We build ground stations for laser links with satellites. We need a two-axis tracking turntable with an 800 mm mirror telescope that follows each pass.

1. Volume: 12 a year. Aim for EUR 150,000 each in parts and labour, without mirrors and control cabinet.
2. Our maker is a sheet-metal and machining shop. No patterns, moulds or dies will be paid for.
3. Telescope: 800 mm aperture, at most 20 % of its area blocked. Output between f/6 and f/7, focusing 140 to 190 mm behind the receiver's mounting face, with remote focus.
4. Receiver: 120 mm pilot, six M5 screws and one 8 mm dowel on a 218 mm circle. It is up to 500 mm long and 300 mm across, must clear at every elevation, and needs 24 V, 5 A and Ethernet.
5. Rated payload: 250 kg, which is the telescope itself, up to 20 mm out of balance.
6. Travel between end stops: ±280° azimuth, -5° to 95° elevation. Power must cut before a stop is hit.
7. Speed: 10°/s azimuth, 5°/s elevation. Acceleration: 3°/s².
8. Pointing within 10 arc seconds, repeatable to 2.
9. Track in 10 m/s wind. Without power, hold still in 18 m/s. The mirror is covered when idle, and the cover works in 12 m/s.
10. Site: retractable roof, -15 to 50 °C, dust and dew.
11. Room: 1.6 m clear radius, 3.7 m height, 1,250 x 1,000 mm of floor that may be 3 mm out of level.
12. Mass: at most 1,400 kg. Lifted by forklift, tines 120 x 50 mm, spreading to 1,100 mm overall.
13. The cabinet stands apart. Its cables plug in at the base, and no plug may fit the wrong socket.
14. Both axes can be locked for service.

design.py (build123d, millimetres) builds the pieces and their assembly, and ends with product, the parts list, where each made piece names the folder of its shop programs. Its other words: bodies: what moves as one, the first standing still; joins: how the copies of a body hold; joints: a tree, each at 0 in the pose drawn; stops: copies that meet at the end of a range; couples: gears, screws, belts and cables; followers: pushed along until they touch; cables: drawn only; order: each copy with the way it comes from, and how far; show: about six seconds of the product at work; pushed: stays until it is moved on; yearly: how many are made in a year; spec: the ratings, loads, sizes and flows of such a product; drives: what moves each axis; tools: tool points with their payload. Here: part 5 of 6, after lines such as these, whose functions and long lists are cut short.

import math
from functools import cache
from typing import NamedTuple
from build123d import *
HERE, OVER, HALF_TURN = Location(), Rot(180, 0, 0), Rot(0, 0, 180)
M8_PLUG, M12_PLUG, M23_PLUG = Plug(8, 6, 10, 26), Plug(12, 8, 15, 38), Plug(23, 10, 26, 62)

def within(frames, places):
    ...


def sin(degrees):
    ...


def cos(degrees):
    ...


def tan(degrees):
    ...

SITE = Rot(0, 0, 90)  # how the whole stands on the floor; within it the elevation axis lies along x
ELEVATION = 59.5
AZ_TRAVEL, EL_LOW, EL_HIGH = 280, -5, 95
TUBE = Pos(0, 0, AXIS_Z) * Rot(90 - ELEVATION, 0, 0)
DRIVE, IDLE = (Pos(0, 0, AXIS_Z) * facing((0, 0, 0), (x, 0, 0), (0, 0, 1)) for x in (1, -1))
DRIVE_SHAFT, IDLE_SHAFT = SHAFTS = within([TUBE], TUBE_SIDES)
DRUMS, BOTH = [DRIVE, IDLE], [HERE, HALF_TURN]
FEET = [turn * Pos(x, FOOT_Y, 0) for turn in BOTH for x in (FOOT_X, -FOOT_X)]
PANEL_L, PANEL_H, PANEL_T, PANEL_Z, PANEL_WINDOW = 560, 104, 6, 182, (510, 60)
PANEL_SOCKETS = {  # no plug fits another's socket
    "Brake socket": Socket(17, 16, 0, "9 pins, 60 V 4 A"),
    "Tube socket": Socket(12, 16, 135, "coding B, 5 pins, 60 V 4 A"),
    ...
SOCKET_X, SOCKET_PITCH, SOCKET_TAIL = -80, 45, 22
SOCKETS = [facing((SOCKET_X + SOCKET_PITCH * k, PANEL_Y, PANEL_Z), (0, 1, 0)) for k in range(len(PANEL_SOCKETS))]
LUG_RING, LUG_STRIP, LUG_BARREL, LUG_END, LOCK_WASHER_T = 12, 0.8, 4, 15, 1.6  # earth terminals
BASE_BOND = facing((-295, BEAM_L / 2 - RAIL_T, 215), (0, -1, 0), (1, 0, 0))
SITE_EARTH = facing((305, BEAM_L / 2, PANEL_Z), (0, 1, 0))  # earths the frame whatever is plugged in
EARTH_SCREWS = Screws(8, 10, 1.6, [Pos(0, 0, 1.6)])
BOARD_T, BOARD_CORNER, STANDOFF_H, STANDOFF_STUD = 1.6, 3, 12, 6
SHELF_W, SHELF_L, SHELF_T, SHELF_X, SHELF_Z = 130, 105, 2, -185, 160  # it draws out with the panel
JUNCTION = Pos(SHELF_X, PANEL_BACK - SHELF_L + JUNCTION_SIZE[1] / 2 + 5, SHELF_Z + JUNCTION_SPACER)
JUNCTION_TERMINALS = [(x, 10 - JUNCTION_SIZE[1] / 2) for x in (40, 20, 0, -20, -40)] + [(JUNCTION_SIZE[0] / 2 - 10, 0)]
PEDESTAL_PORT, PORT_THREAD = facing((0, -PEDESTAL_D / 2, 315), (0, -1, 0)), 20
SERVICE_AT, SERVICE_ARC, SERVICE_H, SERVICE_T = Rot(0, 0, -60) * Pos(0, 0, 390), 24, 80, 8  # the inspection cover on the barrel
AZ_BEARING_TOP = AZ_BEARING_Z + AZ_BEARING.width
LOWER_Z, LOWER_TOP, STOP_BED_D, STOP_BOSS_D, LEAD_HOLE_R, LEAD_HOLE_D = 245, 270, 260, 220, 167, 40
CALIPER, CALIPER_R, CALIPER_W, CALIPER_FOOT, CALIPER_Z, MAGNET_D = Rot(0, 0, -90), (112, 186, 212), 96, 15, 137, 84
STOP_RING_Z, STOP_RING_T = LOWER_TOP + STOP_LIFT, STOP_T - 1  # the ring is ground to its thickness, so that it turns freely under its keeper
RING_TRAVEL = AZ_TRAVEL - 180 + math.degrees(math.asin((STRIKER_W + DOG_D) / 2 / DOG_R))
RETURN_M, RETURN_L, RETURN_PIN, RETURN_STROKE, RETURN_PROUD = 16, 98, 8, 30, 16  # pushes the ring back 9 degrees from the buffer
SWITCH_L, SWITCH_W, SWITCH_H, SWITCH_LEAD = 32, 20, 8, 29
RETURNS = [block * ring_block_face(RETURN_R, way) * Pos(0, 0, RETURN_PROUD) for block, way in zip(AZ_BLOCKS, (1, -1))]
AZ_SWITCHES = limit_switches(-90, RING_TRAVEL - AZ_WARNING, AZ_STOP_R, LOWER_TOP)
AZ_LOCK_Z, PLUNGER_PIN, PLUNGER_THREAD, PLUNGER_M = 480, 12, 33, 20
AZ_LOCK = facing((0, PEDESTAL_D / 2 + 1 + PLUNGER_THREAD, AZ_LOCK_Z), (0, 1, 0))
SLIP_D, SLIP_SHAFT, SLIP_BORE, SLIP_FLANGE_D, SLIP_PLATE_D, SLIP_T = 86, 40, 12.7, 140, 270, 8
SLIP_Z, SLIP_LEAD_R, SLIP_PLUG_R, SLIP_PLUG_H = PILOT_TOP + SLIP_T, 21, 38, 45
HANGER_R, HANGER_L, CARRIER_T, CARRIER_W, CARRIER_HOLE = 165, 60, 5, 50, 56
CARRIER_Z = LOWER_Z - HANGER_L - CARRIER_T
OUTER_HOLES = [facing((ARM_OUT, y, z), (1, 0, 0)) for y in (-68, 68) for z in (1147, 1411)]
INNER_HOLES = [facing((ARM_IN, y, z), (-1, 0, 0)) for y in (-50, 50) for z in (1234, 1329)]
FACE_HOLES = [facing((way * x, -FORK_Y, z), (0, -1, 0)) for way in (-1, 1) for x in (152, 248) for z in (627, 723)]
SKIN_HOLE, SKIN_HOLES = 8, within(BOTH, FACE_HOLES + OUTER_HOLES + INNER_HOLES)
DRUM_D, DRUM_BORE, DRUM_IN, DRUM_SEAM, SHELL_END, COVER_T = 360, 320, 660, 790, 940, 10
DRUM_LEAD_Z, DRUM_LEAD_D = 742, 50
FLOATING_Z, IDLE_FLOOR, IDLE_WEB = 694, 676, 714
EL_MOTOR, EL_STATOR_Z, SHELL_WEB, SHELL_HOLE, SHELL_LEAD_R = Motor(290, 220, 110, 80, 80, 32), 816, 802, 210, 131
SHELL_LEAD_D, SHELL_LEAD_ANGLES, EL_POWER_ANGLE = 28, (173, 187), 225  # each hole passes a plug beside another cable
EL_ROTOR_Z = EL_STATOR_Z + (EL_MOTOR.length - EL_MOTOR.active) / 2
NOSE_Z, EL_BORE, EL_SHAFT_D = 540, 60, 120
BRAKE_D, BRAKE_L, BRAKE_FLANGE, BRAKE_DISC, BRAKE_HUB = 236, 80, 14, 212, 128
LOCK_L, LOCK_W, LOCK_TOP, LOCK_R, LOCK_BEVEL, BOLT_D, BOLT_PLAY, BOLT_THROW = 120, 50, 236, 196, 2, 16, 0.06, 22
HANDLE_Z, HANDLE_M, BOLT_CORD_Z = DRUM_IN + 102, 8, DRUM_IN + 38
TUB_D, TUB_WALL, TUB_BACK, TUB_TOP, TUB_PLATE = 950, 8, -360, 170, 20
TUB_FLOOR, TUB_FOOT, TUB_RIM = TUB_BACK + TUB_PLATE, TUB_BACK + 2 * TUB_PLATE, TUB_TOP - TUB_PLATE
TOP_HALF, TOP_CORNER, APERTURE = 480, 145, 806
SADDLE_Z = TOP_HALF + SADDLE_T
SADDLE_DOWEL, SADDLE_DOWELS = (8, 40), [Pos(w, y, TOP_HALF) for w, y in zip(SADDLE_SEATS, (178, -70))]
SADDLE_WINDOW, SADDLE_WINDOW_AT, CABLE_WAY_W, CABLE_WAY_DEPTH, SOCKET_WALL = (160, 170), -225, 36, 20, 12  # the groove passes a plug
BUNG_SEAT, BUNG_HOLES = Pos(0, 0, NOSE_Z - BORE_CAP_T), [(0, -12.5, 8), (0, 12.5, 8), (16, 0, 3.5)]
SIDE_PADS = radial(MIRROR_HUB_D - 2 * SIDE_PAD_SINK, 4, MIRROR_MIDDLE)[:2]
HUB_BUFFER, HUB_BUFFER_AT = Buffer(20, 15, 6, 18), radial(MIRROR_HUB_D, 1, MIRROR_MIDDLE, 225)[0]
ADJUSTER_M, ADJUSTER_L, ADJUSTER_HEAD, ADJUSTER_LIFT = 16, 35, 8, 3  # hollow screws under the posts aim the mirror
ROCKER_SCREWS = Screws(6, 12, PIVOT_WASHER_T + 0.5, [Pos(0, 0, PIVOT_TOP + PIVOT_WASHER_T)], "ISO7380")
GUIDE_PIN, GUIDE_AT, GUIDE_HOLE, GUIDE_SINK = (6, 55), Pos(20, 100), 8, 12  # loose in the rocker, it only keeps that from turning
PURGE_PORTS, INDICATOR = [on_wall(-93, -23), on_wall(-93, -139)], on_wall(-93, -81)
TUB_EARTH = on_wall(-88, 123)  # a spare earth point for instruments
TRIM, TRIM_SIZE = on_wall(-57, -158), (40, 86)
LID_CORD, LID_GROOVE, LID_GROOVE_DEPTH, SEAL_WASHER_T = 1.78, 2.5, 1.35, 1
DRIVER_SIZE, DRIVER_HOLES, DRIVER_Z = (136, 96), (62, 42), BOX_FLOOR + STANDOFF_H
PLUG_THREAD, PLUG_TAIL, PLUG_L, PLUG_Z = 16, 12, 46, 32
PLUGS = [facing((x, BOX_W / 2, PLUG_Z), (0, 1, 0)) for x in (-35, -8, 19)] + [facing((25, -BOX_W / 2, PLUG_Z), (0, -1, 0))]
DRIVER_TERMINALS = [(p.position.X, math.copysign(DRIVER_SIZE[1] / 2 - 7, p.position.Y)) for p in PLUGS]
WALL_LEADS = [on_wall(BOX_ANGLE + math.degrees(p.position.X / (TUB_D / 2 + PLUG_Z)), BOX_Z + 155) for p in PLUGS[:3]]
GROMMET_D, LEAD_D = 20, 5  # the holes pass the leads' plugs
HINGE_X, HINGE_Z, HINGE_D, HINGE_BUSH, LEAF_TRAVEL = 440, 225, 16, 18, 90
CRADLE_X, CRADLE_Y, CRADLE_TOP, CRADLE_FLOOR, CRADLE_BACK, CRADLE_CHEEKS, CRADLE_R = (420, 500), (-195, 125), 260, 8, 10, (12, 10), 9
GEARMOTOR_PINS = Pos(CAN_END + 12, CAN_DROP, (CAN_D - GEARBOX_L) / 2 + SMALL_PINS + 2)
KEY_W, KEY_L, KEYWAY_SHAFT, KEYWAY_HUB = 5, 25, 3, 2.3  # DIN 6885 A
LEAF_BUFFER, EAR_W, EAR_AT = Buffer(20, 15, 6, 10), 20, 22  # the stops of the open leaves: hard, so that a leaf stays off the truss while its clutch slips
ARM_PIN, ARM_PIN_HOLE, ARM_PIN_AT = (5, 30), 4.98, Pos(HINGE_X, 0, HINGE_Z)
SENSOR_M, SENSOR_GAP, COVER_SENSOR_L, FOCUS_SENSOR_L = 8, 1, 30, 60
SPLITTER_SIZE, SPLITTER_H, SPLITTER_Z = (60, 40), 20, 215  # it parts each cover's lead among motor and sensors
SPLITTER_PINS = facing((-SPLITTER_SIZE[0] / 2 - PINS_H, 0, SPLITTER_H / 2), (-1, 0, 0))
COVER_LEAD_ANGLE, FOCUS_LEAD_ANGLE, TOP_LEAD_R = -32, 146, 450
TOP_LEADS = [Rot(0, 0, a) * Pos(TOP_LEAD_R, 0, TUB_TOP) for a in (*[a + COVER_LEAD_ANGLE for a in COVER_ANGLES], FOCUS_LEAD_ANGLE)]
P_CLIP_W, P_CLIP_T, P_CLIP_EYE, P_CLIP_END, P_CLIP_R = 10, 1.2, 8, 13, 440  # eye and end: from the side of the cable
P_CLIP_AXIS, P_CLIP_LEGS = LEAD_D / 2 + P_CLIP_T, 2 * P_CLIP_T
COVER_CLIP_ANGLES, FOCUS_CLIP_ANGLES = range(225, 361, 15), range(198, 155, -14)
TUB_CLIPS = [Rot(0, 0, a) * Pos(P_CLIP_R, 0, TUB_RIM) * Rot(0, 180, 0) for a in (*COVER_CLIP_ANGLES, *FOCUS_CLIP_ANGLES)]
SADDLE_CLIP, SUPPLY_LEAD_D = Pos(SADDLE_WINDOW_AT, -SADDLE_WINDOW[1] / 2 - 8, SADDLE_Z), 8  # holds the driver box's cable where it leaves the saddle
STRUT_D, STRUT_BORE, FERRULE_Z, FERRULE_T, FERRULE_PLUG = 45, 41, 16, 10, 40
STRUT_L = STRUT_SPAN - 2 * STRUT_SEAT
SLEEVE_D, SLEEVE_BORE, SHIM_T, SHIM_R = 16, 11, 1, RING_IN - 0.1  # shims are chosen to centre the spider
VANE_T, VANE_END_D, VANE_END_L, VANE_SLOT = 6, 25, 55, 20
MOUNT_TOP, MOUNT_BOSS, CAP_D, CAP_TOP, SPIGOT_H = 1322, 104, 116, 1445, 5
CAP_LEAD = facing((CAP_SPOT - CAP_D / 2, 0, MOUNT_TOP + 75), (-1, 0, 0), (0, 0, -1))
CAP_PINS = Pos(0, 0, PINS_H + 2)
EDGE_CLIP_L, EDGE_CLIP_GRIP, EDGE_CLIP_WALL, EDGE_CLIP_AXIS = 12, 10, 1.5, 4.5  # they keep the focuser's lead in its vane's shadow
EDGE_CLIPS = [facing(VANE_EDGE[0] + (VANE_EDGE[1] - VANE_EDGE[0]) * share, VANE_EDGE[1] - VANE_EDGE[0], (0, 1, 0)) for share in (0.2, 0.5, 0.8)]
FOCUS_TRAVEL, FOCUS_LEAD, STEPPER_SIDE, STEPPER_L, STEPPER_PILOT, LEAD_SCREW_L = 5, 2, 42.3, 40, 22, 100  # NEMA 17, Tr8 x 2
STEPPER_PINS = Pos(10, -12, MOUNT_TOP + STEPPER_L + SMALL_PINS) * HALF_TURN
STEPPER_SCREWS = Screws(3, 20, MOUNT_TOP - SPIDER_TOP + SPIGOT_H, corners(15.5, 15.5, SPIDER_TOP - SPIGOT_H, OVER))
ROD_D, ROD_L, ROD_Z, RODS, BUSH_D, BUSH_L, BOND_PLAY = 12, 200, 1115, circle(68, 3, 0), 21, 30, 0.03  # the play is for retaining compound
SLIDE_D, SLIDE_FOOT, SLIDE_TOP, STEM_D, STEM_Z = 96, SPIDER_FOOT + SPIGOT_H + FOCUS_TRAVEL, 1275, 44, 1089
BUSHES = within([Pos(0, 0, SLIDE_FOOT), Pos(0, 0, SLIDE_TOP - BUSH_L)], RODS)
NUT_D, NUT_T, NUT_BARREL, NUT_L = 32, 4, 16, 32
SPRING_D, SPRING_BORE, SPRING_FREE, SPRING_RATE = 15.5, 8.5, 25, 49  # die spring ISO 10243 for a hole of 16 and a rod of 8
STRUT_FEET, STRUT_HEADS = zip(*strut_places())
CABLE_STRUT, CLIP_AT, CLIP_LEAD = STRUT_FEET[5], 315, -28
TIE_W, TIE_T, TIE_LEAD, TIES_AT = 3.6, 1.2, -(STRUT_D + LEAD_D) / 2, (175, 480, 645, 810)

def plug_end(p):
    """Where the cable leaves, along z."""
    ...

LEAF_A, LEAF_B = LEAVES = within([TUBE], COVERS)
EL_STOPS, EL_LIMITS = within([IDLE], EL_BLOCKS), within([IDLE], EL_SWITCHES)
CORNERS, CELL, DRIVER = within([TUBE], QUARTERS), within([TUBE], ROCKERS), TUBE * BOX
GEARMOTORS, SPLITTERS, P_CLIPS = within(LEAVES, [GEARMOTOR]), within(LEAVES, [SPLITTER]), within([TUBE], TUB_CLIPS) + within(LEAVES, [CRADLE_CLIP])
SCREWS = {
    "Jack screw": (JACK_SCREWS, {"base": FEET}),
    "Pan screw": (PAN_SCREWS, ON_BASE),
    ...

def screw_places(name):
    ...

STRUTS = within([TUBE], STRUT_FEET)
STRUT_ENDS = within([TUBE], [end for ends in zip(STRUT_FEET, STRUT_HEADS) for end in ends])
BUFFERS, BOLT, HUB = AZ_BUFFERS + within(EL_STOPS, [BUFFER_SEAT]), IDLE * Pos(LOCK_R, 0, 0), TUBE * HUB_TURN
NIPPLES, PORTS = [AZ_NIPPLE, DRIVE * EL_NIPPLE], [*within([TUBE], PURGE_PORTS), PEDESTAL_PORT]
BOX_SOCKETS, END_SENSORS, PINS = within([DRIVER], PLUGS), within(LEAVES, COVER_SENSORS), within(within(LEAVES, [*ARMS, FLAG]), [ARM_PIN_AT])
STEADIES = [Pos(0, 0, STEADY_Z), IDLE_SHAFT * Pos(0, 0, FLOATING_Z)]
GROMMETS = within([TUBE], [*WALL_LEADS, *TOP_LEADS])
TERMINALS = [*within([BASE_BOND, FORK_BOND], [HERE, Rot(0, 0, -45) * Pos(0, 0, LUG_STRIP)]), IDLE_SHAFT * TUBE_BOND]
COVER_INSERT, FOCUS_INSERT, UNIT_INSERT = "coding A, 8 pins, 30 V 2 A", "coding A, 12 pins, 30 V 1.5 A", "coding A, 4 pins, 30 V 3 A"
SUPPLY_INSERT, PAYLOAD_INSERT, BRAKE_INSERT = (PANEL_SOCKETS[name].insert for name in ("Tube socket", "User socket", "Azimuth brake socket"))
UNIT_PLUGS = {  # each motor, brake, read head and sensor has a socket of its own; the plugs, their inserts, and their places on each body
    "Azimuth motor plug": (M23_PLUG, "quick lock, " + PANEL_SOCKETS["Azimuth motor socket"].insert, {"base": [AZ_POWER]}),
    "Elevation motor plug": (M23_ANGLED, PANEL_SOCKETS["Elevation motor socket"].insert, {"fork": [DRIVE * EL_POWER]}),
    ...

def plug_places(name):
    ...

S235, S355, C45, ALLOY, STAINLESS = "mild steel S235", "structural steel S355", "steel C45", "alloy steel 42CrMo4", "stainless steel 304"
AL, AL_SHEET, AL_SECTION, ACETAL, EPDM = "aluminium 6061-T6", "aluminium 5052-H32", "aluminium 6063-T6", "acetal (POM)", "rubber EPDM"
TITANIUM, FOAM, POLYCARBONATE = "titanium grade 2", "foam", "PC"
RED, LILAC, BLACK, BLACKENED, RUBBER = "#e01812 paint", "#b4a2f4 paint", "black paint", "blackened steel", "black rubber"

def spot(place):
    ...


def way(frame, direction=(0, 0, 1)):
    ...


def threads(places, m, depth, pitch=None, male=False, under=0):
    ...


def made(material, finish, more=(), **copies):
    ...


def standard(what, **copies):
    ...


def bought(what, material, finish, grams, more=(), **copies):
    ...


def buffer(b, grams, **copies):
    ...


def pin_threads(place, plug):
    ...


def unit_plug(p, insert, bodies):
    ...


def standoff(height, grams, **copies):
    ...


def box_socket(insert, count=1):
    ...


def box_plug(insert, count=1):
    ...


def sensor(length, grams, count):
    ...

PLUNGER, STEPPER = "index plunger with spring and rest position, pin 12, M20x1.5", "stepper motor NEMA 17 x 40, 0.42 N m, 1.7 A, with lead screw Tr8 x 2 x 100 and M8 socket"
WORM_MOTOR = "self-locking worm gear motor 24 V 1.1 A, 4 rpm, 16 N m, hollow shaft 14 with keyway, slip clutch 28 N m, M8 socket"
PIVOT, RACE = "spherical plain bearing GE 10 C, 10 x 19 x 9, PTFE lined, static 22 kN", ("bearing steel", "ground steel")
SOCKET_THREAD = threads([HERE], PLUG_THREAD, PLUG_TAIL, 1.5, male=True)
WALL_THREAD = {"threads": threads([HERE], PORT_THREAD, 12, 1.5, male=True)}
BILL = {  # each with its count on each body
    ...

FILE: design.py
    "Humidity indicator": bought("humidity indicator plug, M20x1.5", "aluminium", "aluminium", 30, WALL_THREAD, tube=1),
    "Earth washer": standard(f"ISO7089 M{EARTH_SCREWS.m}", tube=1, base=1),
    "Mirror adjuster": bought(f"hollow adjusting screw M{ADJUSTER_M}x1.5 x {ADJUSTER_L}, bore 6.6, hexagon 24", "zinc steel", "zinc steel", 75, {"threads": threads([HERE], ADJUSTER_M, ADJUSTER_L, 1.5, male=True)}, tube=3),
    "Adjuster nut": standard(f"ISO4035 M{ADJUSTER_M}x1.5", tube=3),
    "Pivot post": made(C45, BLACKENED, tube=3),
    "Pivot bearing outer ring": bought(PIVOT, *RACE, 5, tube=3),
    "Pivot bearing inner ring": bought(PIVOT, *RACE, 7, tube=3),
    "Pivot washer": standard(f"ISO7089 M{ROCKER_SCREWS.m}", tube=3),
    "Rocker guide pin": standard("ISO2338 {}x{}".format(*GUIDE_PIN), tube=3),
    "Rocker": made(AL, BLACK, tube=3),
    "Mirror pad": made(ACETAL, "black plastic", tube=9),
    "Mirror hub": made(AL, BLACK, tube=1),
    "Side pad": made(ACETAL, "black plastic", tube=2),
    "Hub buffer": buffer(HUB_BUFFER, 14, tube=1),
    "Primary mirror": bought("parabolic mirror 800 x 75, f/2.25, bore 200, aluminised", "low-expansion glass", "chrome", 75000, tube=1),
    "Mirror cushion": made(FOAM, RUBBER, tube=1),
    "Mirror collar": made(AL, BLACK, tube=1),
    "Baffle tube": made(AL_SECTION, BLACK, tube=1),
    "Baffle bezel": made(AL, BLACK, tube=1),
    "Window bed": made(EPDM, RUBBER, tube=1),
    "Filter window": bought("band-pass filter window 188 x 6, mirror coated", "glass", "aluminium", 420, tube=1),
    "Driver box": made(AL, BLACK, tube=1),
    "Lid seal": bought(f"O-ring 170 x {LID_CORD}, laid in its groove", "rubber NBR", RUBBER, 1.2, tube=1),
    "Sealing washer": bought("sealing washer M5, 10 x 1, rubber bonded in a steel ring, self-centring", "rubber NBR", RUBBER, 0.4, tube=4),
    "Driver lid": made(AL_SHEET, BLACK, tube=1),
    "Driver board": made("FR4", "green", tube=1),
    "Standoff": standoff(STANDOFF_H, 2.7, tube=4),
    "Focus socket": box_socket(FOCUS_INSERT),
    "Focus plug": box_plug(FOCUS_INSERT),
    "Box socket": box_socket(COVER_INSERT, 2),
    "Box plug": box_plug(COVER_INSERT, 2),
    "Supply socket": box_socket(SUPPLY_INSERT),
    "Supply plug": box_plug(SUPPLY_INSERT),
    "Grommet": bought(f"slit push-in cable grommet for a hole of {GROMMET_D}, cable {LEAD_D}", "rubber EPDM", RUBBER, 4, tube=len(GROMMETS)),
    "P-clip": bought(f"nylon P-clip {LEAD_D} mm, {P_CLIP_W} wide, M4, black", "PA6", "black plastic", 0.6, tube=len(P_CLIPS)),
    "Saddle clip": bought(f"nylon P-clip {SUPPLY_LEAD_D} mm, {P_CLIP_W} wide, M4, black", "PA6", "black plastic", 0.75, tube=1),

    "Cover rest": made(EPDM, RUBBER, tube=1),
    "Hinge cradle": made(AL, BLACK, tube=2),
    "Leaf buffer": bought("nylon stop buffer {} x {} M{}, steel stud {} mm, black".format(*LEAF_BUFFER), "PA6", "black plastic", 9,
                          {"threads": threads([HERE], LEAF_BUFFER.m, LEAF_BUFFER.stud, male=True)}, tube=4),
    "Hinge bush": bought("flanged composite bush 16 x 18 x 13, flange 24", "steel with bronze and PTFE lining", "tin-plated steel", 6.5, tube=2),
    "Gear motor": bought(WORM_MOTOR, "zinc alloy", "black", 1200, {"threads": pin_threads(GEARMOTOR_PINS, M8_PLUG)}, tube=2),
    "Gear motor shaft": bought(WORM_MOTOR, "steel", "steel", 57, leaf_a=1, leaf_b=1),
    "Hinge shaft": made(STAINLESS, BLACKENED, leaf_a=1, leaf_b=1),
    "Cover leaf": made(AL_SHEET, BLACK, leaf_a=1, leaf_b=1),
    "Leaf arm": made(AL, BLACK, leaf_a=2, leaf_b=2),
    "Hinge flag": made(AL, BLACK, leaf_a=1, leaf_b=1),
    "Arm pin": standard("ISO2338 {}x{}".format(*ARM_PIN), leaf_a=3, leaf_b=3),
    "Hinge key": bought(f"parallel key DIN6885 A {KEY_W} x {KEY_W} x {KEY_L}, steel C45", C45, "bright steel", 4.7, leaf_a=1, leaf_b=1),
    "Shaft end washer": bought("large or penny washer ISO7093 M6, 18 x 1.6, zinc steel", "mild steel", "zinc steel", 2.8, leaf_a=1, leaf_b=1),
    "Splitter": bought(f"moulded splitter, M12 {COVER_INSERT}, to three M8 leads, IP67", "PA6", "black plastic", 60, {"threads": pin_threads(SPLITTER_PINS, M12_PLUG)}, tube=2),
    "Cover sensor": sensor(COVER_SENSOR_L, 10, 4),
    "Focus sensor": sensor(FOCUS_SENSOR_L, 18, 1),
    "Sensor nut": standard(f"ISO4035 M{SENSOR_M}x1", tube=5),

    "Node block": made(AL, BLACK, tube=4),
    "Strut tube": bought(f"carbon fibre tube {STRUT_D} x {STRUT_BORE} x {STRUT_L:.0f}", "carbon fibre composite", "black plastic", 370, tube=8),
    "Strut end": made(AL, RED, tube=16),
    "Cable clip": bought("cable clip for tube 45, cable 6", "PA6", "black plastic", 18, tube=1),
    "Cable tie": bought(f"cable tie {TIE_W} x 200, nylon, 180 N", "PA6", "black plastic", 1, {"flexible": True}, tube=len(TIES_AT)),
    "Edge clip": bought(f"edge clip for plate {VANE_T}, cable {LEAD_D}", "PA6", "black plastic", 1.5, tube=len(EDGE_CLIPS)),
    "Ring cleat": made(AL_SECTION, BLACK, tube=4),
    "Ring half": made(AL_SECTION, BLACK, tube=2),
    "Ring sleeve": made(AL_SECTION, "aluminium", tube=4),
    "Vane": made(AL, BLACK, tube=4),
    "Vane end": made(AL, BLACK, tube=4),
    "Vane shim": bought(f"shim ring 10 x 16 x {SHIM_T}, steel, DIN 988", "steel", "steel", 1, tube=4),
    "Vane washer": bought("large or penny washer ISO7093 M10, 30 x 2.5, zinc steel", "mild steel", "zinc steel", 12, tube=4),
    "Spider hub": made(AL, BLACK, tube=1),
    "Baffle holder": made(AL, BLACK, tube=1),
    "Secondary baffle": made(AL, BLACK, tube=1),
    "Focus mount": made(AL, BLACK, tube=1),
    "Focus cap": made(AL, BLACK, tube=1),
    "Cap socket": bought(f"keyed circular socket M12, {FOCUS_INSERT}, panel thread M16x1.5", "brass", "nickel", 22, {"threads": SOCKET_THREAD + pin_threads(CAP_PINS, M12_PLUG)}, tube=1),
    "Focus stepper": bought(STEPPER, "laminated steel", BLACK, 274, {"threads": threads(STEPPER_SCREWS.places, 3, 4.5, under=STEPPER_SCREWS.grip) + pin_threads(STEPPER_PINS, M8_PLUG)}, tube=1),
    "Lead screw": bought(STEPPER, STAINLESS, "steel", 35, {"threads": threads([HERE], 8, LEAD_SCREW_L - 3, FOCUS_LEAD, male=True, under=3)}, spindle=1),
    "Lead nut": bought("flanged anti-backlash lead nut Tr8 x 2, spring loaded", "brass", "brass", 55, {"threads": threads([Pos(0, 0, SLIDE_TOP + NUT_T)], 8, NUT_T + NUT_L, FOCUS_LEAD)}, secondary=1),
    "Guide rod": bought(f"linear shaft {ROD_D} h6 x {ROD_L}, hardened and ground", "hardened shaft steel", "ground steel", 177, tube=3),
    "Ball bush": bought("linear ball bush 12 x 21 x 30, 410 N, matched to its shaft with 0.003 of preload", *RACE, 42, secondary=len(BUSHES)),
    "Focus slide": made(AL, BLACK, secondary=1),
    "Tilt plate": made(AL, BLACK, secondary=1),
    "Collimation spring": bought(f"die spring ISO 10243 16 x 8, medium load, free length {SPRING_FREE}, {SPRING_RATE} N/mm, ends ground", "spring steel", "blue paint", 13, secondary=3),
    "Attachment plate": made(AL, BLACK, secondary=1),
    "Mirror puck": made(TITANIUM, "titanium", secondary=3),
    "Secondary mirror": bought("hyperbolic mirror 250 x 35, aluminised, with three sockets", "low-expansion glass", "chrome", 3900, secondary=1),
    **{name: unit_plug(*plug) for name, plug in UNIT_PLUGS.items()},
    **{name: standard(f"{s.kind} M{s.m}x{s.length}", **{body: len(frames) * len(s.places) for body, frames in bodies.items()}) for name, (s, bodies) in SCREWS.items()},
}
BODIES = ("base", "ring", "return_a", "return_b", "fork", "plunger", "bolt", "tube", "leaf_a", "leaf_b", "secondary", "spindle")


def copies(name, share=0, shares=1):
    """The names of a piece's copies, or of one of so many equal shares of them."""
    count = sum(BILL[name][1].values()) // shares
    return [f"{name}-{share * count + k + 1}" for k in range(count)]


def copies_on(body):
    return [copy for name, (_, counts) in BILL.items() for copy, home in zip(copies(name), [b for b, n in counts.items() for _ in range(n)]) if home == body]


def joined(how, name, other, share=None):
    """Each copy to its equal share of the other piece's copies, or to the copies numbered in share."""
    ours, theirs = copies(name), copies(other)
    return [[a, f"{other}-{n}", how] for k, a in enumerate(ours) for n in (share[k] if share else [k * len(theirs) // len(ours) + 1])]


# Bearing rings, seals, bushes, plugs, grommets and pull dowels are drawn at their nominal size, without the interference that their seats give
JOINS = [
    *joined("weld", "Cross tube", "Deck"), *joined("weld", "Front rail", "Deck"), *joined("weld", "Rear rail", "Deck"),
    *joined("weld", "Cross tube", "Front rail"), *joined("weld", "Cross tube", "Rear rail"), *joined("weld", "Pan ledge", "Cross tube"), *joined("snap", "Breather drain", "Pan"),
    *joined("weld", "Foot pad", "Cross tube", [[1], [2], [2], [1]]), *joined("weld", "Jack lug", "Sole"), *joined("weld", "Board shelf", "Connector panel"), *joined("press", "Clinch standoff", "Board shelf"),
    *joined("weld", "Foot flange", "Barrel"), *joined("press", "Azimuth seal", "Bearing seat"), *joined("press", "Dog pin", "Stop ring"),
    ["Steady bearing inner ring-1", "Azimuth shaft-1", "press"], ["Steady bearing inner ring-2", "Idle shaft-1", "press"],
    ["Circlip-1", "Azimuth shaft-1", "snap"], ["Circlip-2", "Idle shaft-1", "snap"], *joined("press", "Fork dowel", "Output flange"),
    *joined("weld", "Fork hub", "Fork floor"), *joined("weld", "Beam face", "Fork floor"), *joined("weld", "Outer skin", "Fork floor"),
    *joined("weld", "Outer skin", "Beam face", [[1, 2]] * 2), *joined("weld", "Beam web", "Fork floor"), *joined("weld", "Beam web", "Beam face", [[1, 2]] * 4),
    *joined("weld", "Beam face", "Beam top"), *joined("weld", "Inner skin", "Beam top"), *joined("weld", "Hatch ring", "Beam top"),
    *joined("weld", "Arm cheek", "Beam face"), *joined("weld", "Arm cheek", "Outer skin", [[1], [2], [2], [1]]), *joined("weld", "Arm cheek", "Inner skin", [[1], [2], [2], [1]]),
    *joined("weld", "Lower rib", "Outer skin"), *joined("weld", "Upper rib", "Outer skin"), *joined("weld", "Lower rib", "Inner skin"), *joined("weld", "Upper rib", "Inner skin"),
    *[[drum, f"{skin}-{k}", "weld"] for k, drum in enumerate(("Drive drum-1", "Idle drum-1"), 1) for skin in ("Outer skin", "Inner skin")],
    *[[drum, f"Arm cheek-{n}", "weld"] for drum, cheeks in (("Drive drum-1", (1, 4)), ("Idle drum-1", (2, 3))) for n in cheeks],
    *[[plug, wall, "press"] for plug, wall in zip(copies("Blanking plug"), [
        f"{name}-{n}" for n in (1, 2) for name, holes in (("Beam face", FACE_HOLES), ("Outer skin", OUTER_HOLES), ("Inner skin", INNER_HOLES)) for _ in holes])],
    ["Plunger bracket-1", "Beam face-2", "weld"], ["Elevation seal-1", "Drive drum-1", "press"], ["Elevation seal-2", "Idle drum-1", "press"],
    ["Drum grommet-1", "Drive drum-1", "rests"], ["Drum grommet-2", "Idle drum-1", "rests"],
    ["Lock lug-1", "Trunnion-2", "weld"], *joined("press", "Saddle dowel", "Saddle"),
    *[[dowel, seat, "press"] for dowel, seat in zip(copies("Trunnion dowel"), ("Trunnion-1", "Drive shaft-1", "Trunnion-2", "Idle shaft-1"))],
    ["Bore cap-1", "Trunnion-1", "glue"], ["Cable seal-1", "Trunnion-2", "press"],
    *joined("weld", "Top plate", "Tub shell"), *joined("weld", "Back ring", "Tub shell"), *joined("press", "Back dowel", "Back ring"),
    *joined("press", "Mirror pad", "Rocker"), *joined("press", "Side pad", "Mirror hub"), *joined("press", "Pivot bearing outer ring", "Rocker"), *joined("press", "Rocker guide pin", "Back plate"),
    *joined("glue", "Baffle bezel", "Baffle tube"), *joined("glue", "Window bed", "Baffle bezel"), *joined("glue", "Filter window", "Window bed"),
    *joined("glue", "Cover rest", "Top plate"),
    *joined("press", "Hinge bush", "Hinge cradle"), *joined("press", "Hinge key", "Hinge shaft"),
    *[[pin, hub, "press"] for pin, hub in zip(copies("Arm pin"), [hub for k in range(2) for hub in copies("Leaf arm", k, 2) + copies("Hinge flag", k, 2)])],
    *joined("glue", "Strut end", "Strut tube"), ["Cable clip-1", "Strut tube-6", "clamp"], ["Ring half-1", "Ring half-2", "weld"],
    *[[tie, "Strut tube-6", "tie"] for tie in copies("Cable tie")], *[[clip, "Vane-3", "clamp"] for clip in copies("Edge clip")],
    *joined("weld", "Vane", "Spider hub"), *joined("weld", "Vane end", "Vane"),
    *[[grommet, wall, "press"] for grommet, wall in zip(copies("Grommet"), ["Tub shell-1"] * len(WALL_LEADS) + ["Top plate-1"] * len(TOP_LEADS))],
    *joined("press", "Guide rod", "Baffle holder"), *joined("glue", "Guide rod", "Focus mount"), *joined("glue", "Ball bush", "Focus slide"), *joined("glue", "Mirror puck", "Secondary mirror"),
]

# ---------------------------------------------------------------- order of assembly

UP, DOWN, AHEAD, BEHIND, RIGHT, LEFT = (0, 0, 1), (0, 0, -1), (0, -1, 0), (0, 1, 0), (1, 0, 0), (-1, 0, 0)


def put(what, direction=UP, travel=60, frame=HERE):
    """what: a copy, a group, all copies of a piece, or a list of such."""
    names = [what] if isinstance(what, str) else what
    return {"put": [copy for name in names for copy in (copies(name) if name in BILL else [name])], "from": way(frame, direction), "travel": travel}


def put_each(name, places, direction=UP, travel=60):
    return [put(copy, direction, travel, place) for copy, place in zip(copies(name), places)]


def screwed(name, share=0, shares=1, clear=30, by=None):
    """One step for all the screws that go in the same way; by is the move within the telescope that brings them before their holes."""
    places, travel, steps = dict(zip(copies(name), screw_places(name))), SCREWS[name][0].length + clear, {}
    for copy in copies(name, share, shares):
        step = {"put": [], "path": [way(places[copy], (0, 0, travel)), way(TUBE, by)]} if by else put([], UP, travel, places[copy])
        steps.setdefault(tuple(way(places[copy])), step)["put"].append(copy)
    return list(steps.values())


def plugged(name, *numbers, travel=15):
    """These copies of a plug, or all of them."""
    return [step for n, step in enumerate(put_each(name, plug_places(name), UP, travel), 1) if n in numbers or not numbers]


def group(name, first, steps, direction, travel, frame=HERE):
    """Built aside on first, then put in as one."""
    return [{"group": name, "steps": [{"put": [first]}, *steps]}, put("@" + name, direction, travel, frame)]


def leveller(k):
    n = k + 1
    return [*group(f"leveller {n}", f"Sole-{n}", [
        put(f"Jack lug-{n}", BEHIND, 30, FEET[k]), put(f"Foot stud-{n}"), put(f"Sliding wedge-{n}", UP, 150), put(f"Jack nut-{n}"), *screwed("Jack screw", k, 4), put(f"Cap wedge-{n}", UP, 120)], DOWN, 100),
        *[{"put": [f"{name}-{n}"], "path": [[0, 0, 30], way(FEET[k], (0, 130, 0))]} for name in ("Foot washer", "Foot nut")]]


def ring_block(k):
    n = k + 1
    return group(f"ring block {n}", f"Ring block-{n}", [put(f"Buffer-{n}", UP, 30, BUFFERS[k]), put([f"Return plunger body-{n}", f"Return plunger pin-{n}"], DOWN, 90, RETURNS[k])], UP, 90)


def stop_block(k):
    return group(f"stop {k + 1}", f"Stop block-{k + 1}", [put(f"Buffer-{k + 3}", UP, 30, BUFFERS[k + 2])], UP, 150, IDLE)


def switches(k, frame, travel):
    return [put(copies("Limit switch", k, 2), UP, travel, frame), *screwed("Switch screw", k, 2, travel)]


def steady(n):
    return [put([f"Steady bearing outer ring-{n}", f"Steady bearing inner ring-{n}"], DOWN, 200, STEADIES[n - 1]), put(f"Circlip-{n}", DOWN, 200, STEADIES[n - 1])]


def trunnion(k, inside, behind=()):
    """Built on the bench with its saddle, and put on the shaft's nose from the open middle of the fork."""
    n, shaft = k + 1, SHAFTS[k]
    return group(f"trunnion {n}", f"Trunnion-{n}", [
        put(f"Trunnion dowel-{2 * k + 1}", DOWN, 40, shaft), *inside,
        put(f"Saddle-{n}", DOWN, 40, shaft), *screwed("Trunnion screw", k, 2, 130), *behind], DOWN, 140, shaft)


def drum_end(k, unit, behind, before):
    """behind goes in with the shell, on the inner side of the unit; before follows on its outer side."""
    n, drum = k + 1, DRUMS[k]
    return [*group(f"shell {n}", f"Drum shell-{n}", [put(unit, UP, 150, drum), *screwed("Elevation stator screw", k, 2), *behind, put(f"Drum O-ring-{2 * k + 1}", DOWN, 70, drum)], UP, 200, drum),
            *screwed("Shell screw", k, 2, 100),
            *before, *screwed("Elevation rotor screw", k, 2, 100),
            *group(f"drum cover {n}", f"Drum cover-{n}", [put(f"Drum O-ring-{2 * n}", DOWN, 30, drum)], UP, 60, drum), *screwed("Drum cover screw", k, 2)]


def mirror_cover(k):
    n, leaf, clips = k + 1, LEAVES[k], len(P_CLIPS)
    return group(f"mirror cover {n}", f"Hinge cradle-{n}", [
        put(f"Hinge bush-{n}", AHEAD, 30, leaf), put(copies("Leaf buffer", k, 2), LEFT, 80, leaf),
        *group(f"leaf {n}", f"Cover leaf-{n}", [put(copies("Leaf arm", k, 2), UP, 30, leaf), *screwed("Leaf screw", k, 2)], LEFT, 100, leaf),
        put(f"Hinge flag-{n}", UP, 70, leaf), put(f"Hinge shaft-{n}", AHEAD, 390, leaf), put([*copies("Arm pin", k, 2), f"Hinge key-{n}"], UP, 60, leaf),
        put([f"Gear motor-{n}", f"Gear motor shaft-{n}"], BEHIND, 60, leaf), *screwed("Gear motor screw", k, 2), put(f"Shaft end washer-{n}", BEHIND, 20, leaf), *screwed("Shaft end screw", k, 2),
        put(copies("Cover sensor", k, 2), AHEAD, 30, leaf), put(copies("Sensor nut")[2 * k:2 * n], AHEAD, 30, leaf),
        put([f"Splitter-{n}", f"P-clip-{len(TUB_CLIPS) + n}"], RIGHT, 30, leaf), *screwed("Splitter screw", k, 2), *screwed("Clip screw", len(TUB_CLIPS) + k, clips),
        *plugged("Sensor plug", 2 * k + 1, 2 * n), *plugged("Motor plug", n), *plugged("Splitter plug", n)], UP, 320, TUBE)


def strut(k):
    clip = [put("Cable clip-1", UP, 650, STRUTS[k]), {"put": copies("Cable tie"), "in_place": "tied"}] * (STRUT_FEET[k] is CABLE_STRUT)
    return group(f"strut {k + 1}", f"Strut tube-{k + 1}", [*clip, *[put(f"Strut end-{n + 1}", DOWN, 60, STRUT_ENDS[n]) for n in (2 * k, 2 * k + 1)]], UP, 100, TUBE)

AZIMUTH_UNIT = group("azimuth unit", "Bearing seat-1", [
    put("Azimuth stator", DOWN), *screwed("Azimuth stator screw", clear=80),
    put(["Azimuth bearing outer ring", "Azimuth bearing inner ring"], UP, 100), *screwed("Azimuth outer ring screw"), put("Azimuth seal"),
    put("Output flange", UP, 100), *screwed("Azimuth inner ring screw"),
    put("Azimuth shaft", DOWN, 200), *screwed("Azimuth shaft screw"),
    put("Azimuth rotor", DOWN, 220), put("Azimuth striker", DOWN, 150), *screwed("Azimuth rotor screw", clear=120), *steady(1),
    *group("pedestal", "Barrel-1", [put("Foot flange", DOWN)], DOWN, 260), *screwed("Seat screw"),
    *group("lower seat", "Lower seat-1", [
        put("Steady housing"), *screwed("Housing screw"), *switches(0, HERE, 90), *group("stop ring", "Stop ring-1", [put("Dog pin")], UP, 60), put("Ring keeper"), *screwed("Keeper screw"),
        *ring_block(0), *ring_block(1), *screwed("Ring block screw", clear=90)], DOWN, 160),
    *screwed("Lower seat screw"), put("Azimuth encoder ring", DOWN), *screwed("Azimuth encoder screw"), put("Read head-1", DOWN), *screwed("Read head screw", 0, 2), *plugged("Read head plug", 1),
    put("Azimuth brake disc", DOWN), *screwed("Disc screw"), put("Azimuth brake caliper", RIGHT, 130, CALIPER), *screwed("Caliper screw", clear=80),
    put("Slip ring plate"), *screwed("Slip ring plate screw"), put(["Slip ring stator", "Slip ring rotor"], UP, 400), *screwed("Slip ring flange screw", clear=60),
    put("Hanger sleeve", DOWN), put("Guide carrier", DOWN), *screwed("Hanger screw"), *screwed("Slip ring foot screw")], UP, 150)
FORK_WELDMENT = group("fork", "Fork floor-1", [
    put("Fork hub"), put("Beam face-2", BEHIND), *put_each("Outer skin", BOTH, RIGHT, 450), put("Beam web", AHEAD, 520),
    put(["Arm cheek-3", "Arm cheek-4"], BEHIND, 150), put(["Lower rib", "Upper rib"], AHEAD, 500), put("Inner skin", AHEAD, 520),
    *group("beam top", "Beam top-1", [put("Hatch ring", DOWN)], UP, 950), put("Beam face-1", AHEAD), put(["Arm cheek-1", "Arm cheek-2"], AHEAD, 150),
    put(["Drive drum", "Idle drum"], UP, 100), put("Plunger bracket", BEHIND)], UP, 100)
MIRROR_CELL = group("mirror cell", "Back plate-1", [
    *[step for n in (1, 2, 3) for step in group(f"adjuster {n}", f"Mirror adjuster-{n}", [put(f"Adjuster nut-{n}", UP, 40, TUBE)], DOWN, 40, TUBE)],
    put(["Pivot post", "Rocker guide pin"], UP, 60, TUBE), *screwed("Post screw"),
    *[step for n in (1, 2, 3) for step in group(f"rocker {n}", f"Rocker-{n}", [
        put([f"Pivot bearing outer ring-{n}", f"Pivot bearing inner ring-{n}"], DOWN, 20, TUBE), put(copies("Mirror pad", n - 1, 3), UP, 30, TUBE)], UP, 40, TUBE)],
    put("Pivot washer", UP, 20, TUBE), *screwed("Rocker screw"),
    *group("mirror hub", "Mirror hub-1", [*put_each("Side pad", within([HUB], SIDE_PADS), UP, 20), put("Hub buffer", UP, 30, HUB * HUB_BUFFER_AT)], UP, 80, TUBE), *screwed("Mirror hub screw"),
    put("Primary mirror", UP, 100, TUBE), put("Mirror cushion", UP, 40, TUBE), put("Mirror collar", UP, 40, TUBE), *screwed("Collar screw"),
    *group("baffle", "Baffle tube-1", [put("Baffle bezel", UP, 30, TUBE), put("Window bed", UP, 30, TUBE), put("Filter window", UP, 30, TUBE)], UP, 60, TUBE), *screwed("Baffle screw")], DOWN, 830, TUBE)
SECONDARY_UNIT = group("secondary unit", "Spider hub-1", [
    *put_each("Vane", CORNERS, RIGHT), *put_each("Vane end", CORNERS, RIGHT),
    *group("holder", "Baffle holder-1", [put("Guide rod", UP, 30, TUBE)], DOWN, 220, TUBE), *screwed("Holder screw"),
    *group("slide", "Focus slide-1", [put(copies("Ball bush", 0, 2), DOWN, 90, TUBE), put(copies("Ball bush", 1, 2), UP, 60, TUBE), put("Lead nut", UP, 50, TUBE), *screwed("Lead nut screw")], UP, 260, TUBE),
    put("Tilt plate", DOWN, 60, TUBE), *screwed("Stem screw"),
    *group("secondary mirror", "Secondary mirror-1", [
        put("Mirror puck", UP, 30, TUBE), put("Attachment plate", UP, 30, TUBE), *screwed("Puck screw"), put("Collimation spring", UP, 30, TUBE)], DOWN, 60, TUBE),
    *screwed("Pull screw", clear=60), put("Secondary baffle", DOWN, 120, TUBE), *screwed("Hood screw"),
    *group("focus drive", "Focus mount-1", [put(["Focus stepper", "Lead screw"], UP, 130, TUBE), *screwed("Stepper screw", clear=80),
                                            put("Focus sensor", UP, 90, TUBE), put("Sensor nut-5", UP, 50, TUBE)], UP, 120, TUBE),
    *screwed("Mount screw"), *plugged("Sensor plug", 5), *plugged("Motor plug", 3),
    *group("focus cap", "Focus cap-1", [put("Cap socket", UP, 25, TUBE * CAP_LEAD)], UP, 90, TUBE), *screwed("Cap screw"), *plugged("Cap plug"),
    put("Edge clip", BEHIND, 20, TUBE * EDGE_CLIPS[0])], UP, 260, TUBE)
TELESCOPE = group("telescope", "Back ring-1", [  # built and aligned on the bench
    put("Tub shell", UP, 60, TUBE), put("Top plate", UP, 60, TUBE), put("Back dowel", DOWN, 30, TUBE),
    *[{"put": [f"{name}-{n}"], "path": [way(clip, (0, 0, 30)), way(clip, (70, 0, 0)), way(TUBE, (0, 0, 120))]} for n, clip in enumerate(P_CLIPS[:len(TUB_CLIPS)], 1) for name in ("P-clip", "Clip screw")],
    *MIRROR_CELL, *screwed("Back plate screw"),
    put("Cover rest", UP, 320, TUBE), *mirror_cover(0), *mirror_cover(1), *screwed("Cradle screw", clear=90),
    put("Node block", UP, 60, TUBE), *[step for k in range(8) for step in strut(k)], *[step for k, y in enumerate((300, 300, -300, -300)) for step in screwed("Node screw", k, 4, 10, (0, y, 0))],
    put("Ring cleat", UP, 60, TUBE), *group("top ring", "Ring half-1", [put("Ring half-2", (-1, -1, 0), 60, TUBE), *put_each("Ring sleeve", CORNERS, RIGHT, 80)], UP, 90, TUBE), *screwed("Ring screw", clear=70),
    *SECONDARY_UNIT, put("Vane shim", UP, 80, TUBE), *put_each("Vane washer", CORNERS, RIGHT), *screwed("Vane screw"),
    put("Driver box", UP, 60, DRIVER), put("Sealing washer", UP, 60, DRIVER), *screwed("Box screw", clear=50), put("Standoff", UP, 60, DRIVER), put("Driver board", UP, 60, DRIVER), *screwed("Driver board screw", clear=50),
    put(["Focus socket", "Box socket"], BEHIND, 25, DRIVER), put(["Focus plug", "Box plug"], BEHIND, 15, DRIVER), put("Supply socket", AHEAD, 25, DRIVER),
    put("Lid seal", UP, 30, DRIVER), put("Driver lid", UP, 30, DRIVER), *screwed("Lid screw"),
    *put_each("Grommet", GROMMETS, UP, 15), *put_each("Purge port", PORTS[:2]), put("Humidity indicator", UP, 60, TUBE * INDICATOR),
    put("Earth washer-1", UP, 20, TUBE * TUB_EARTH), *screwed("Earth screw", 0, 2), *screwed("Wall screw"),
    put(["Port cover", "Balance weight"], DOWN, 40, TUBE), *screwed("Port cover screw"), *screwed("Weight screw"), put("Trim weight", UP, 40, TUBE * TRIM), *screwed("Trim screw")], UP, 640, TUBE)
ORDER = [
    {"put": ["Deck-1"]}, put(["Front rail", "Rear rail"], DOWN), put("Cross tube", DOWN, 140), put("Pan ledge", DOWN), put("Foot pad", DOWN),
    *[step for k in range(4) for step in leveller(k)],
    *AZIMUTH_UNIT, *screwed("Foot flange screw"), put("Purge port-3", UP, 60, PEDESTAL_PORT), put("Service cover", RIGHT, 60, SERVICE_AT), *screwed("Service cover screw"),
    put("Fork dowel"), *FORK_WELDMENT, *screwed("Fork screw", clear=300),
    *[put(copy, UP, 320) for copy in ("Earth terminal-3", "Earth terminal-4", "Spring lock washer-2")], *screwed("Bond screw", 1, 2, 300),
    *put_each("Blanking plug", SKIN_HOLES, UP, 15), *put_each("Grease nipple", NIPPLES, UP, 20),
    *[{"put": [f"Drum grommet-{n}"], "path": [way(drum, (80, 0, 0)), way(drum, (0, 0, 100))]} for n, drum in enumerate(DRUMS, 1)],
    {"group": "plunger", "steps": [{"put": ["Plunger body-1", "Plunger pin-1"]}, put("Plunger nut", AHEAD, 40)]}, put("@plunger", BEHIND),
    *put_each("Elevation seal", DRUMS, DOWN),
    *group("drive spindle", "Drive shaft-1", [
        put("Trunnion dowel-2", DOWN, 40, DRIVE_SHAFT), put(["Elevation bearing outer ring", "Elevation bearing inner ring"], DOWN, 200, DRIVE), *screwed("Elevation inner ring screw", clear=210)], UP, 280, DRIVE),
    *screwed("Elevation outer ring screw", clear=210), *group("idle spindle", "Idle shaft-1", [put("Trunnion dowel-4", DOWN, 40, IDLE_SHAFT), *steady(2)], UP, 280, IDLE),
    *trunnion(0, [put("Bore cap", UP, 140, DRIVE_SHAFT)]),
    *trunnion(1, [put("Lock lug", UP, 30, IDLE_SHAFT)],
              [put(["Earth terminal-5", "Saddle clip"], UP, 40, IDLE_SHAFT), put("Spring lock washer-3", UP, 40, IDLE_SHAFT), *screwed("Tube bond screw"), *screwed("Saddle clip screw"),
               put("Payload socket", LEFT, 35, IDLE_SHAFT)]),
    *screwed("Nose screw"),
    put("Elevation encoder ring", UP, 220, DRIVE), *screwed("Elevation encoder screw", clear=200), put("Read head-2", UP, 240, DRIVE), *screwed("Read head screw", 1, 2, 220), *plugged("Read head plug", 2, travel=10),
    put("Elevation striker", UP, 150, IDLE), *screwed("Elevation striker screw", clear=130), *stop_block(0), *stop_block(1), *screwed("Block screw", clear=150), *switches(1, IDLE, 150),
    *drum_end(0, "Elevation stator", plugged("Elevation motor plug", travel=40), [put("Elevation rotor", UP, 140, DRIVE)]),
    *drum_end(1, ["Brake body", "Brake disc"], [], [*plugged("Elevation brake plug", travel=50), put("Cable seal", UP, 430, IDLE)]),
    *group("lock", "Lock housing-1", [*group("lock bolt", "Lock bolt-1", [put("Bolt O-ring", DOWN, 60, IDLE)], DOWN, 130, IDLE), put("Lock handle", AHEAD, 50, IDLE)], RIGHT, 60, IDLE),
    *screwed("Lock screw"),
    *TELESCOPE, *screwed("Saddle screw"), *put_each("Saddle dowel", within(SHAFTS, SADDLE_DOWELS)), put("Supply plug", AHEAD, 15, DRIVER),
    {"put": copies("Payload plug"), "path": [way(IDLE_SHAFT, move) for move in ((15, 0, 0), (0, 0, 50), (-200, 0, 0))]},
    *plugged("Azimuth motor plug", travel=100), *plugged("Azimuth brake plug"), put("Panel gasket", BEHIND),
    *group("panel", "Connector panel-1", [
        *group("shelf", "Board shelf-1", [put("Clinch standoff", DOWN, 20)], AHEAD, 30), put("Junction board"), put("Guard standoff"), put("Board guard"), *screwed("Junction screw"),
        put(list(PANEL_SOCKETS), BEHIND)], BEHIND, 130),
    *screwed("Panel screw"), put("Earth washer-2", UP, 20, SITE_EARTH), *screwed("Earth screw", 1, 2),
    *[{"put": [copy], "path": [way(BASE_BOND, (0, 0, 30)), [0, 0, -120]]} for copy in ("Earth terminal-1", "Earth terminal-2", "Spring lock washer-1", "Bond screw-1")],
    put("Pan gasket", DOWN), *group("pan", "Pan-1", [put("Breather drain", DOWN, 20)], DOWN, 60), *screwed("Pan screw"), put("Hatch gasket"), put("Hatch"), *screwed("Hatch screw"),
]

# ---------------------------------------------------------------- cables


def on(body, frame, *points):
    return [(body, (SITE * frame * (p if isinstance(p, Location) else Pos(*p))).position) for p in points]


def polar(r, angle, z):
    return r * cos(angle), r * sin(angle), z


def cable(d, *legs, finish=RUBBER):
    """Straight from corner to corner, each rounded to a radius of 3.5 diameters."""
    corner = [c for leg in legs for c in leg]
    runs = [(b[1] - a[1]).normalized() for a, b in zip(corner, corner[1:])]
    through = []
    for (body, here), before, after in zip(corner, runs[:1] + runs, runs + runs[-1:]):
        lead = 3.5 * d * tan(before.get_angle(after) / 2)
        bend = [(here - before * lead, before), (here + after * lead, after)] if lead > 0.2 else [(here, after)]
        through += [[body, [round(c, 2) for c in point], [round(c, 4) for c in run]] for point, run in bend]
    return {"d": d, "finish": finish, "through": through}


def from_socket(k, *points):
    return on("base", SOCKETS[k], (0, 0, -SOCKET_TAIL), (0, 0, -SOCKET_TAIL - 50)) + on("base", HERE, *points)


def from_terminal(k, run):
    """Out of a plug of the junction board, and straight on for run."""
    x, y = JUNCTION_TERMINALS[k]
    return on("base", JUNCTION, (x, y, BOARD_T + 5), (x, y - run, BOARD_T + 5) if y else (x + run, y, BOARD_T + 5))


def into(name, n=1, run=0):
    """Into the end of a unit's plug, straight for the last run."""
    plug, _, bodies = UNIT_PLUGS[name]
    body = [body for body, places in bodies.items() for _ in places][n - 1]
    return on(body, plug_places(name)[n - 1] * plug_end(plug), *[(0, 0, run)] * (run > 0), (0, 0, 0))


def to_slip_ring(angle, low):
    return on("base", HERE, polar(SLIP_LEAD_R, angle, low), polar(SLIP_LEAD_R, angle, CARRIER_Z + CARRIER_T))


def from_slip_ring(angle, high):
    return on("fork", HERE, polar(SLIP_PLUG_R, angle, SLIP_Z + SLIP_T + SLIP_PLUG_H), polar(SLIP_PLUG_R, angle, high))


def up_the_fork(angle, high, drum, y, s):
    """From the slip ring's plug at angle, along the beam and up an arm into its drum."""
    side = 1 if drum is DRIVE else -1
    return from_slip_ring(angle, high) + on("fork", HERE, (side * 560, -side * y, high), (side * s, -side * y, 930))


def azimuth_limit(k, run, *points):
    return cable(3, from_terminal(3 + k, run), on("base", HERE, *points),
                 on("base", AZ_SWITCHES[k], (SWITCH_LEAD, 0, -120), (SWITCH_LEAD, 0, SWITCH_H / 2), (SWITCH_L / 2, 0, SWITCH_H / 2)))


def elevation_limit(k):
    side, s, over = 1 - 2 * k, DRUM_LEAD_Z - 17, IDLE_WEB + 56
    return cable(3, up_the_fork(180 + 45 * k, 705 + 10 * k, IDLE, side * 2, s),
                 on("fork", IDLE, (-148, side * 2, s), (-142, side * 40, s), *[polar(150, side * a, over) for a in (150, 120, 88)]),
                 on("fork", EL_LIMITS[k], (SWITCH_LEAD + 1, 0, over - IDLE_WEB), (SWITCH_LEAD + 1, 0, SWITCH_H / 2), (SWITCH_L / 2, 0, SWITCH_H / 2)))


def past_brake(k, r, side, *heights):
    """Through a hole of the shell's web, and the notch in the brake's flange behind it."""
    return on("fork", IDLE * Rot(0, 0, SHELL_LEAD_ANGLES[k]), *[(r, side, z) for z in heights])


def to_saddle(k, angle, high):
    """Past the brake, back through the idle shaft, where it twists by 50 degrees each way, and along the saddle's groove."""
    side, y = 2 * k - 1, BUNG_HOLES[k][1]
    s, end, floor = DRUM_LEAD_Z + 8, SHELL_END - 10, TOP_HALF + 5
    return [*up_the_fork(angle, high, IDLE, 8 * side, s), *past_brake(1 - k, SHELL_LEAD_R - 3, 7 * side, s, end), *on("fork", IDLE, (0, 8 * side, end), (0, 8 * side, EL_ROTOR_Z + 30)),
            *on("tube", IDLE_SHAFT, (0, y, NOSE_Z + 50), (0, y, floor), (SADDLE_WINDOW_AT + 55, y, floor))]


def from_plug(k, depth=45):
    """Out of a plug of the driver box and in through the tub's wall."""
    return on("tube", DRIVER * PLUGS[k], (0, 0, PLUG_L)) + on("tube", TUBE * WALL_LEADS[k], (0, 0, PLUG_Z), (0, 0, -depth))


def clipped(angles):
    """Straight through each clip under the top plate."""
    way = math.copysign(1, angles.step)
    return [point for a in angles for point in on("tube", TUBE * Rot(0, 0, a), *[(P_CLIP_R, way * y, TUB_RIM - P_CLIP_AXIS) for y in (-P_CLIP_W, P_CLIP_W)])]


def through_top(k, low, high):
    return on("tube", TUBE * TOP_LEADS[k], (0, 0, low - TUB_TOP), (0, 0, high - TUB_TOP))


def from_earth(k, body, run=40):
    """Out of the barrel of an earth terminal, and straight on to run from its screw."""
    return on(body, TERMINALS[k], (LUG_END, 0, LUG_BARREL / 2), (run, 0, LUG_BARREL / 2))


def earth_wire(*legs):
    return cable(3.5, *legs, finish="green plastic")


def to_splitter(k):
    return [*through_top(k, TUB_RIM - 25, SPLITTER_Z), *into("Splitter plug", k + 1, 26)]


def cover_motor_lead(k):
    """From the splitter along the back of the cradle."""
    return cable(LEAD_D, on("tube", SPLITTERS[k], (SPLITTER_SIZE[0] / 2, 0, P_CLIP_AXIS)), on("tube", LEAVES[k], (CRADLE_X[1] + P_CLIP_AXIS, 40, SPLITTER_Z)),
                 into("Motor plug", k + 1, 25))


def cover_sensor_lead(k):
    side = 15 * (1 - 2 * (k % 2))
    return cable(3, on("tube", SPLITTERS[k // 2], (-SPLITTER_SIZE[0] / 2, side, SPLITTER_H / 2), (-90, side, SPLITTER_H / 2)), into("Sensor plug", k + 1))


def in_cap(y, *legs):
    """From the tail of the cap's socket; it is long enough to be unplugged with the cap lifted."""
    return cable(3, on("tube", TUBE * CAP_LEAD, (0, y, -PLUG_TAIL), (0, y, -PLUG_TAIL - 14)), *legs)


# Rails, all from the cabinet, which is left out; its stop button and safety relay cut both servo drives and drop both brakes.
# "a / b" are the cables below and above the slip ring. On the fork and the tube, every cable is plugged at its unit, and every hole on its way passes a plug.
#   servo drive 1, 310 V bus, 8 A (18 A peak): azimuth motor socket, cable 1, azimuth motor and its thermistor
#   servo drive 2, 310 V bus, 6 A (14 A peak): elevation motor socket, cables 2 / 3, elevation motor and its thermistor
#   5 V 0.25 A and BiSS-C from each drive: the encoder sockets, cable 4 to the azimuth read head, cables 5 / 6 to the elevation read head
#   24 V 0.2 A, and the brake output of drive 2, 24 V 3.5 A: brake socket, cable 7, junction board; from there cables 8 / 9 to the elevation brake, and
#     cables 10, 11, 12 / 14 and 13 / 15 to the four limit switches, whose lines go back to the drives' inputs
#   24 V 6 A and Ethernet for the receiver: user socket, cables 16 / 17, payload socket; a fibre can pass the slip ring's bore
#   24 V 4 A and RS-485: tube socket, cables 18 / 19, driver board on the tub; from its two bridges cables 20 and 21 to the covers' splitters, and from these
#     leads 23 and 24 to the motors (1.1 A, limited to 1.6 A) and leads 25 to 28 to the four sensors; from its stepper driver cable 22 to the socket in the
#     focus cap, and from this lead 29 to the stepper (1.2 A a phase) and lead 30 to the home sensor; the sensors' lines come back to the board's inputs;
#     within the box, leads 31 to 34 run from its four sockets to the board's keyed plugs
#   the brake output of drive 1, 24 V 2.5 A: azimuth brake socket, cable 35, caliper, whose varistor lets it shut in 0.1 s
#   protective earth, 2.5 mm2: the site's earth screw, and wire 36 from the azimuth motor socket to the base; wires 37 / 38 on to the fork,
#     wire 39 on to the tube; each motor has its own core
CABLES = [
    cable(10, from_socket(2, (0, LEAD_HOLE_R, PANEL_Z)), into("Azimuth motor plug")),
    cable(9, from_socket(3), to_slip_ring(45, 148)),
    cable(9, up_the_fork(45, 760, DRIVE, -4, DRUM_LEAD_Z + 8), on("fork", DRIVE, (-160, -4, DRUM_LEAD_Z + 8)), into("Elevation motor plug", 1, 56)),
    cable(5, from_socket(5, (160, 215, 219), (175, 40, 219)), into("Read head plug", 1, 32)),
    cable(5, from_socket(4, (90, 30, 162)), to_slip_ring(0, 162)),
    cable(5, up_the_fork(0, 730, DRIVE, 12, DRUM_LEAD_Z - 8), on("fork", DRIVE, (-135, 12, DRUM_LEAD_Z - 8)), into("Read head plug", 2, 10)),
    cable(8, on("base", SOCKETS[0], (0, 0, -SOCKET_TAIL)), from_terminal(5, SOCKET_X - SHELF_X - JUNCTION_TERMINALS[5][0])[::-1]),
    cable(6, from_terminal(0, 70), to_slip_ring(135, 158)),
    cable(6, up_the_fork(135, 730, IDLE, -16, DRUM_LEAD_Z - 6), past_brake(1, SHELL_LEAD_R + 6, 0, DRUM_LEAD_Z - 6, EL_STATOR_Z + BRAKE_L + 25), into("Elevation brake plug", 1, 20)),
    azimuth_limit(0, 60, (-150, 150, 132), (100, 100, 132)), azimuth_limit(1, 100),
    *[cable(3, from_terminal(1 + k, 110 + 70 * k), to_slip_ring(180 + 45 * k, 166 - 6 * k)) for k in range(2)], elevation_limit(0), elevation_limit(1),
    cable(8, from_socket(6, (130, -15, 150)), to_slip_ring(315, 150)),
    cable(8, to_saddle(1, 315, 750), into("Payload plug", 1, 40)),
    cable(8, from_socket(1), to_slip_ring(90, 150)),
    cable(SUPPLY_LEAD_D, to_saddle(0, 90, 775), on("tube", IDLE_SHAFT * SADDLE_CLIP, *[(0, y, SUPPLY_LEAD_D / 2 + P_CLIP_T) for y in (38, -52)]),
          on("tube", BOX_SOCKETS[3], (0, 0, PLUG_L + 70), (0, 0, PLUG_L))),
    cable(LEAD_D, from_plug(2), clipped(COVER_CLIP_ANGLES), on("tube", TUBE, polar(TOP_LEAD_R, 366, TUB_RIM - 25)), to_splitter(0)),
    cable(LEAD_D, from_plug(1, 65), to_splitter(1)),
    cable(LEAD_D, from_plug(0), clipped(FOCUS_CLIP_ANGLES), on("tube", TUBE, polar(TOP_LEAD_R, 151, TUB_RIM - 25)), through_top(2, TUB_RIM - 25, TUB_TOP + 22),
          on("tube", TUBE * CABLE_STRUT, (10, 42, 5), (-12, 26, 70), (-24, 14, 125), (TIE_LEAD, 0, TIES_AT[0] - 15), (TIE_LEAD, 0, CLIP_AT - 60), (CLIP_LEAD, 0, CLIP_AT - 10), (CLIP_LEAD, 0, CLIP_AT + 26),
             (TIE_LEAD, 0, CLIP_AT + 76), (TIE_LEAD, 0, TIES_AT[-1] + 15), (-27, 14, TIES_AT[-1] + 45), (-16, 32, TIES_AT[-1] + 75)),
          on("tube", TUBE, (-385, 60, 1080), (-375, 10, 1200)), on("tube", TUBE * EDGE_CLIPS[0], (0, EDGE_CLIP_AXIS, -25)), into("Cap plug", 1, 41)),
    *[cover_motor_lead(k) for k in range(len(LEAVES))], *[cover_sensor_lead(k) for k in range(len(END_SENSORS))],
    in_cap(3, into("Motor plug", 3, 10)), in_cap(-3, on("tube", TUBE, (-36, 20, 1385)), into("Sensor plug", 5, 16)),
    *[cable(2.5, on("tube", DRIVER * plug, (0, 0, -PLUG_TAIL)), on("tube", DRIVER, (x, y, PLUG_Z), (x, y, DRIVER_Z + BOARD_T + 3))) for plug, (x, y) in zip(PLUGS, DRIVER_TERMINALS)],
    cable(6, from_socket(7), into("Azimuth brake plug", 1, 140)),
    earth_wire(on("base", SOCKETS[2], (0, 0, -SOCKET_TAIL), (0, 0, -SOCKET_TAIL - 18)), on("base", HERE, (-20, 333, 215)), from_earth(0, "base")[::-1]),
    earth_wire(from_earth(1, "base"), on("base", HERE, (-267, 240, 145), (-240, -21, 145)), to_slip_ring(270, 145)),
    earth_wire(from_slip_ring(270, 630), on("fork", HERE, polar(110, 270, 630)), from_earth(2, "fork", 50)[::-1]),
    earth_wire(from_earth(3, "fork", 45), on("fork", HERE, polar(132, 284, 790), (-560, 16, 790), (6 - DRUM_LEAD_Z, 16, 930)),
               past_brake(0, SHELL_LEAD_R + 6, 0, DRUM_LEAD_Z - 6, SHELL_END - 22), on("fork", IDLE, (16, 18, SHELL_END - 22), (16, 14, EL_ROTOR_Z + 30)),
               on("tube", IDLE_SHAFT, (*BUNG_HOLES[2][:2], NOSE_Z + 50), (*BUNG_HOLES[2][:2], TOP_HALF), (-50, 0, TOP_HALF), (-160, 0, TOP_HALF + 2), (-180, 0, SADDLE_Z), (-200, 35, SADDLE_Z + 2)), from_earth(4, "tube", 36)[::-1]),
]


def joint(name, kind, parent, body, place, direction, span=None, **more):
    return {"name": name, "type": kind, "on": parent, "moves": body, "at": spot(SITE * place), "axis": way(place, direction), **({"range": span} if span else {}), **more}


product = {
    "name": "Heavy-payload tracking turntable",
    "yearly": 12,
    "pieces": {name: entry if "bought" in entry else {"folder": name.lower().replace(" ", "_"), **entry} for name, (entry, _) in BILL.items()},
    "bodies": {body: copies_on(body) for body in BODIES},
    "joins": JOINS,
    "joints": [  # the levellers, the mirror adjusters with their rockers, and the collimation screws are set once with a tool, and have no joint
        joint("azimuth", "hinge", "base", "fork", Pos(0, 0, AZ_BEARING_TOP), UP, [-AZ_TRAVEL, AZ_TRAVEL]),
        joint("elevation", "hinge", "fork", "tube", TUBE, LEFT, [EL_LOW - ELEVATION, EL_HIGH - ELEVATION]),
        joint("cover a", "hinge", "tube", "leaf_a", LEAF_A * ARM_PIN_AT, BEHIND, [0, LEAF_TRAVEL]),
        joint("cover b", "hinge", "tube", "leaf_b", LEAF_B * ARM_PIN_AT, BEHIND, [0, LEAF_TRAVEL]),
        joint("focus", "slide", "tube", "secondary", TUBE * Pos(0, 0, SLIDE_TOP), UP, [-FOCUS_TRAVEL, FOCUS_TRAVEL]),
        joint("focus screw", "hinge", "tube", "spindle", TUBE * Pos(0, 0, MOUNT_TOP), DOWN),
        joint("stop ring", "hinge", "base", "ring", Pos(0, 0, STOP_RING_Z), UP, [-round(RING_TRAVEL, 1), round(RING_TRAVEL, 1)]),
        *[joint(f"return {end}", "slide", "base", f"return_{end}", place, DOWN, [0, RETURN_STROKE]) for end, place in zip("ab", RETURNS)],
        joint("azimuth lock", "slide", "fork", "plunger", AZ_LOCK, DOWN, [0, PLUNGER_PIN], holds_by=["Plunger body-1", "Plunger pin-1"]),  # at azimuth 0
        joint("elevation lock", "slide", "fork", "bolt", BOLT * Pos(0, 0, BOLT_CORD_Z), DOWN, [0, BOLT_THROW], after={"elevation": -ELEVATION}, holds_by=["Bolt O-ring-1", "Lock housing-1"]),
    ],
    "couples": [{"follows": "focus screw", "drive": "focus", "ratio": 360 / FOCUS_LEAD, "between": ["Lead screw-1", "Lead nut-1"]}],
    "followers": [
        {"joint": "stop ring", "between": ["Dog pin-1", "Azimuth striker-1"], "pushed": True},
        *[{"joint": f"return {end}", "between": [pin, "Stop ring-1"], "toward": -1} for end, pin in zip("ab", copies("Return plunger pin"))],
    ],
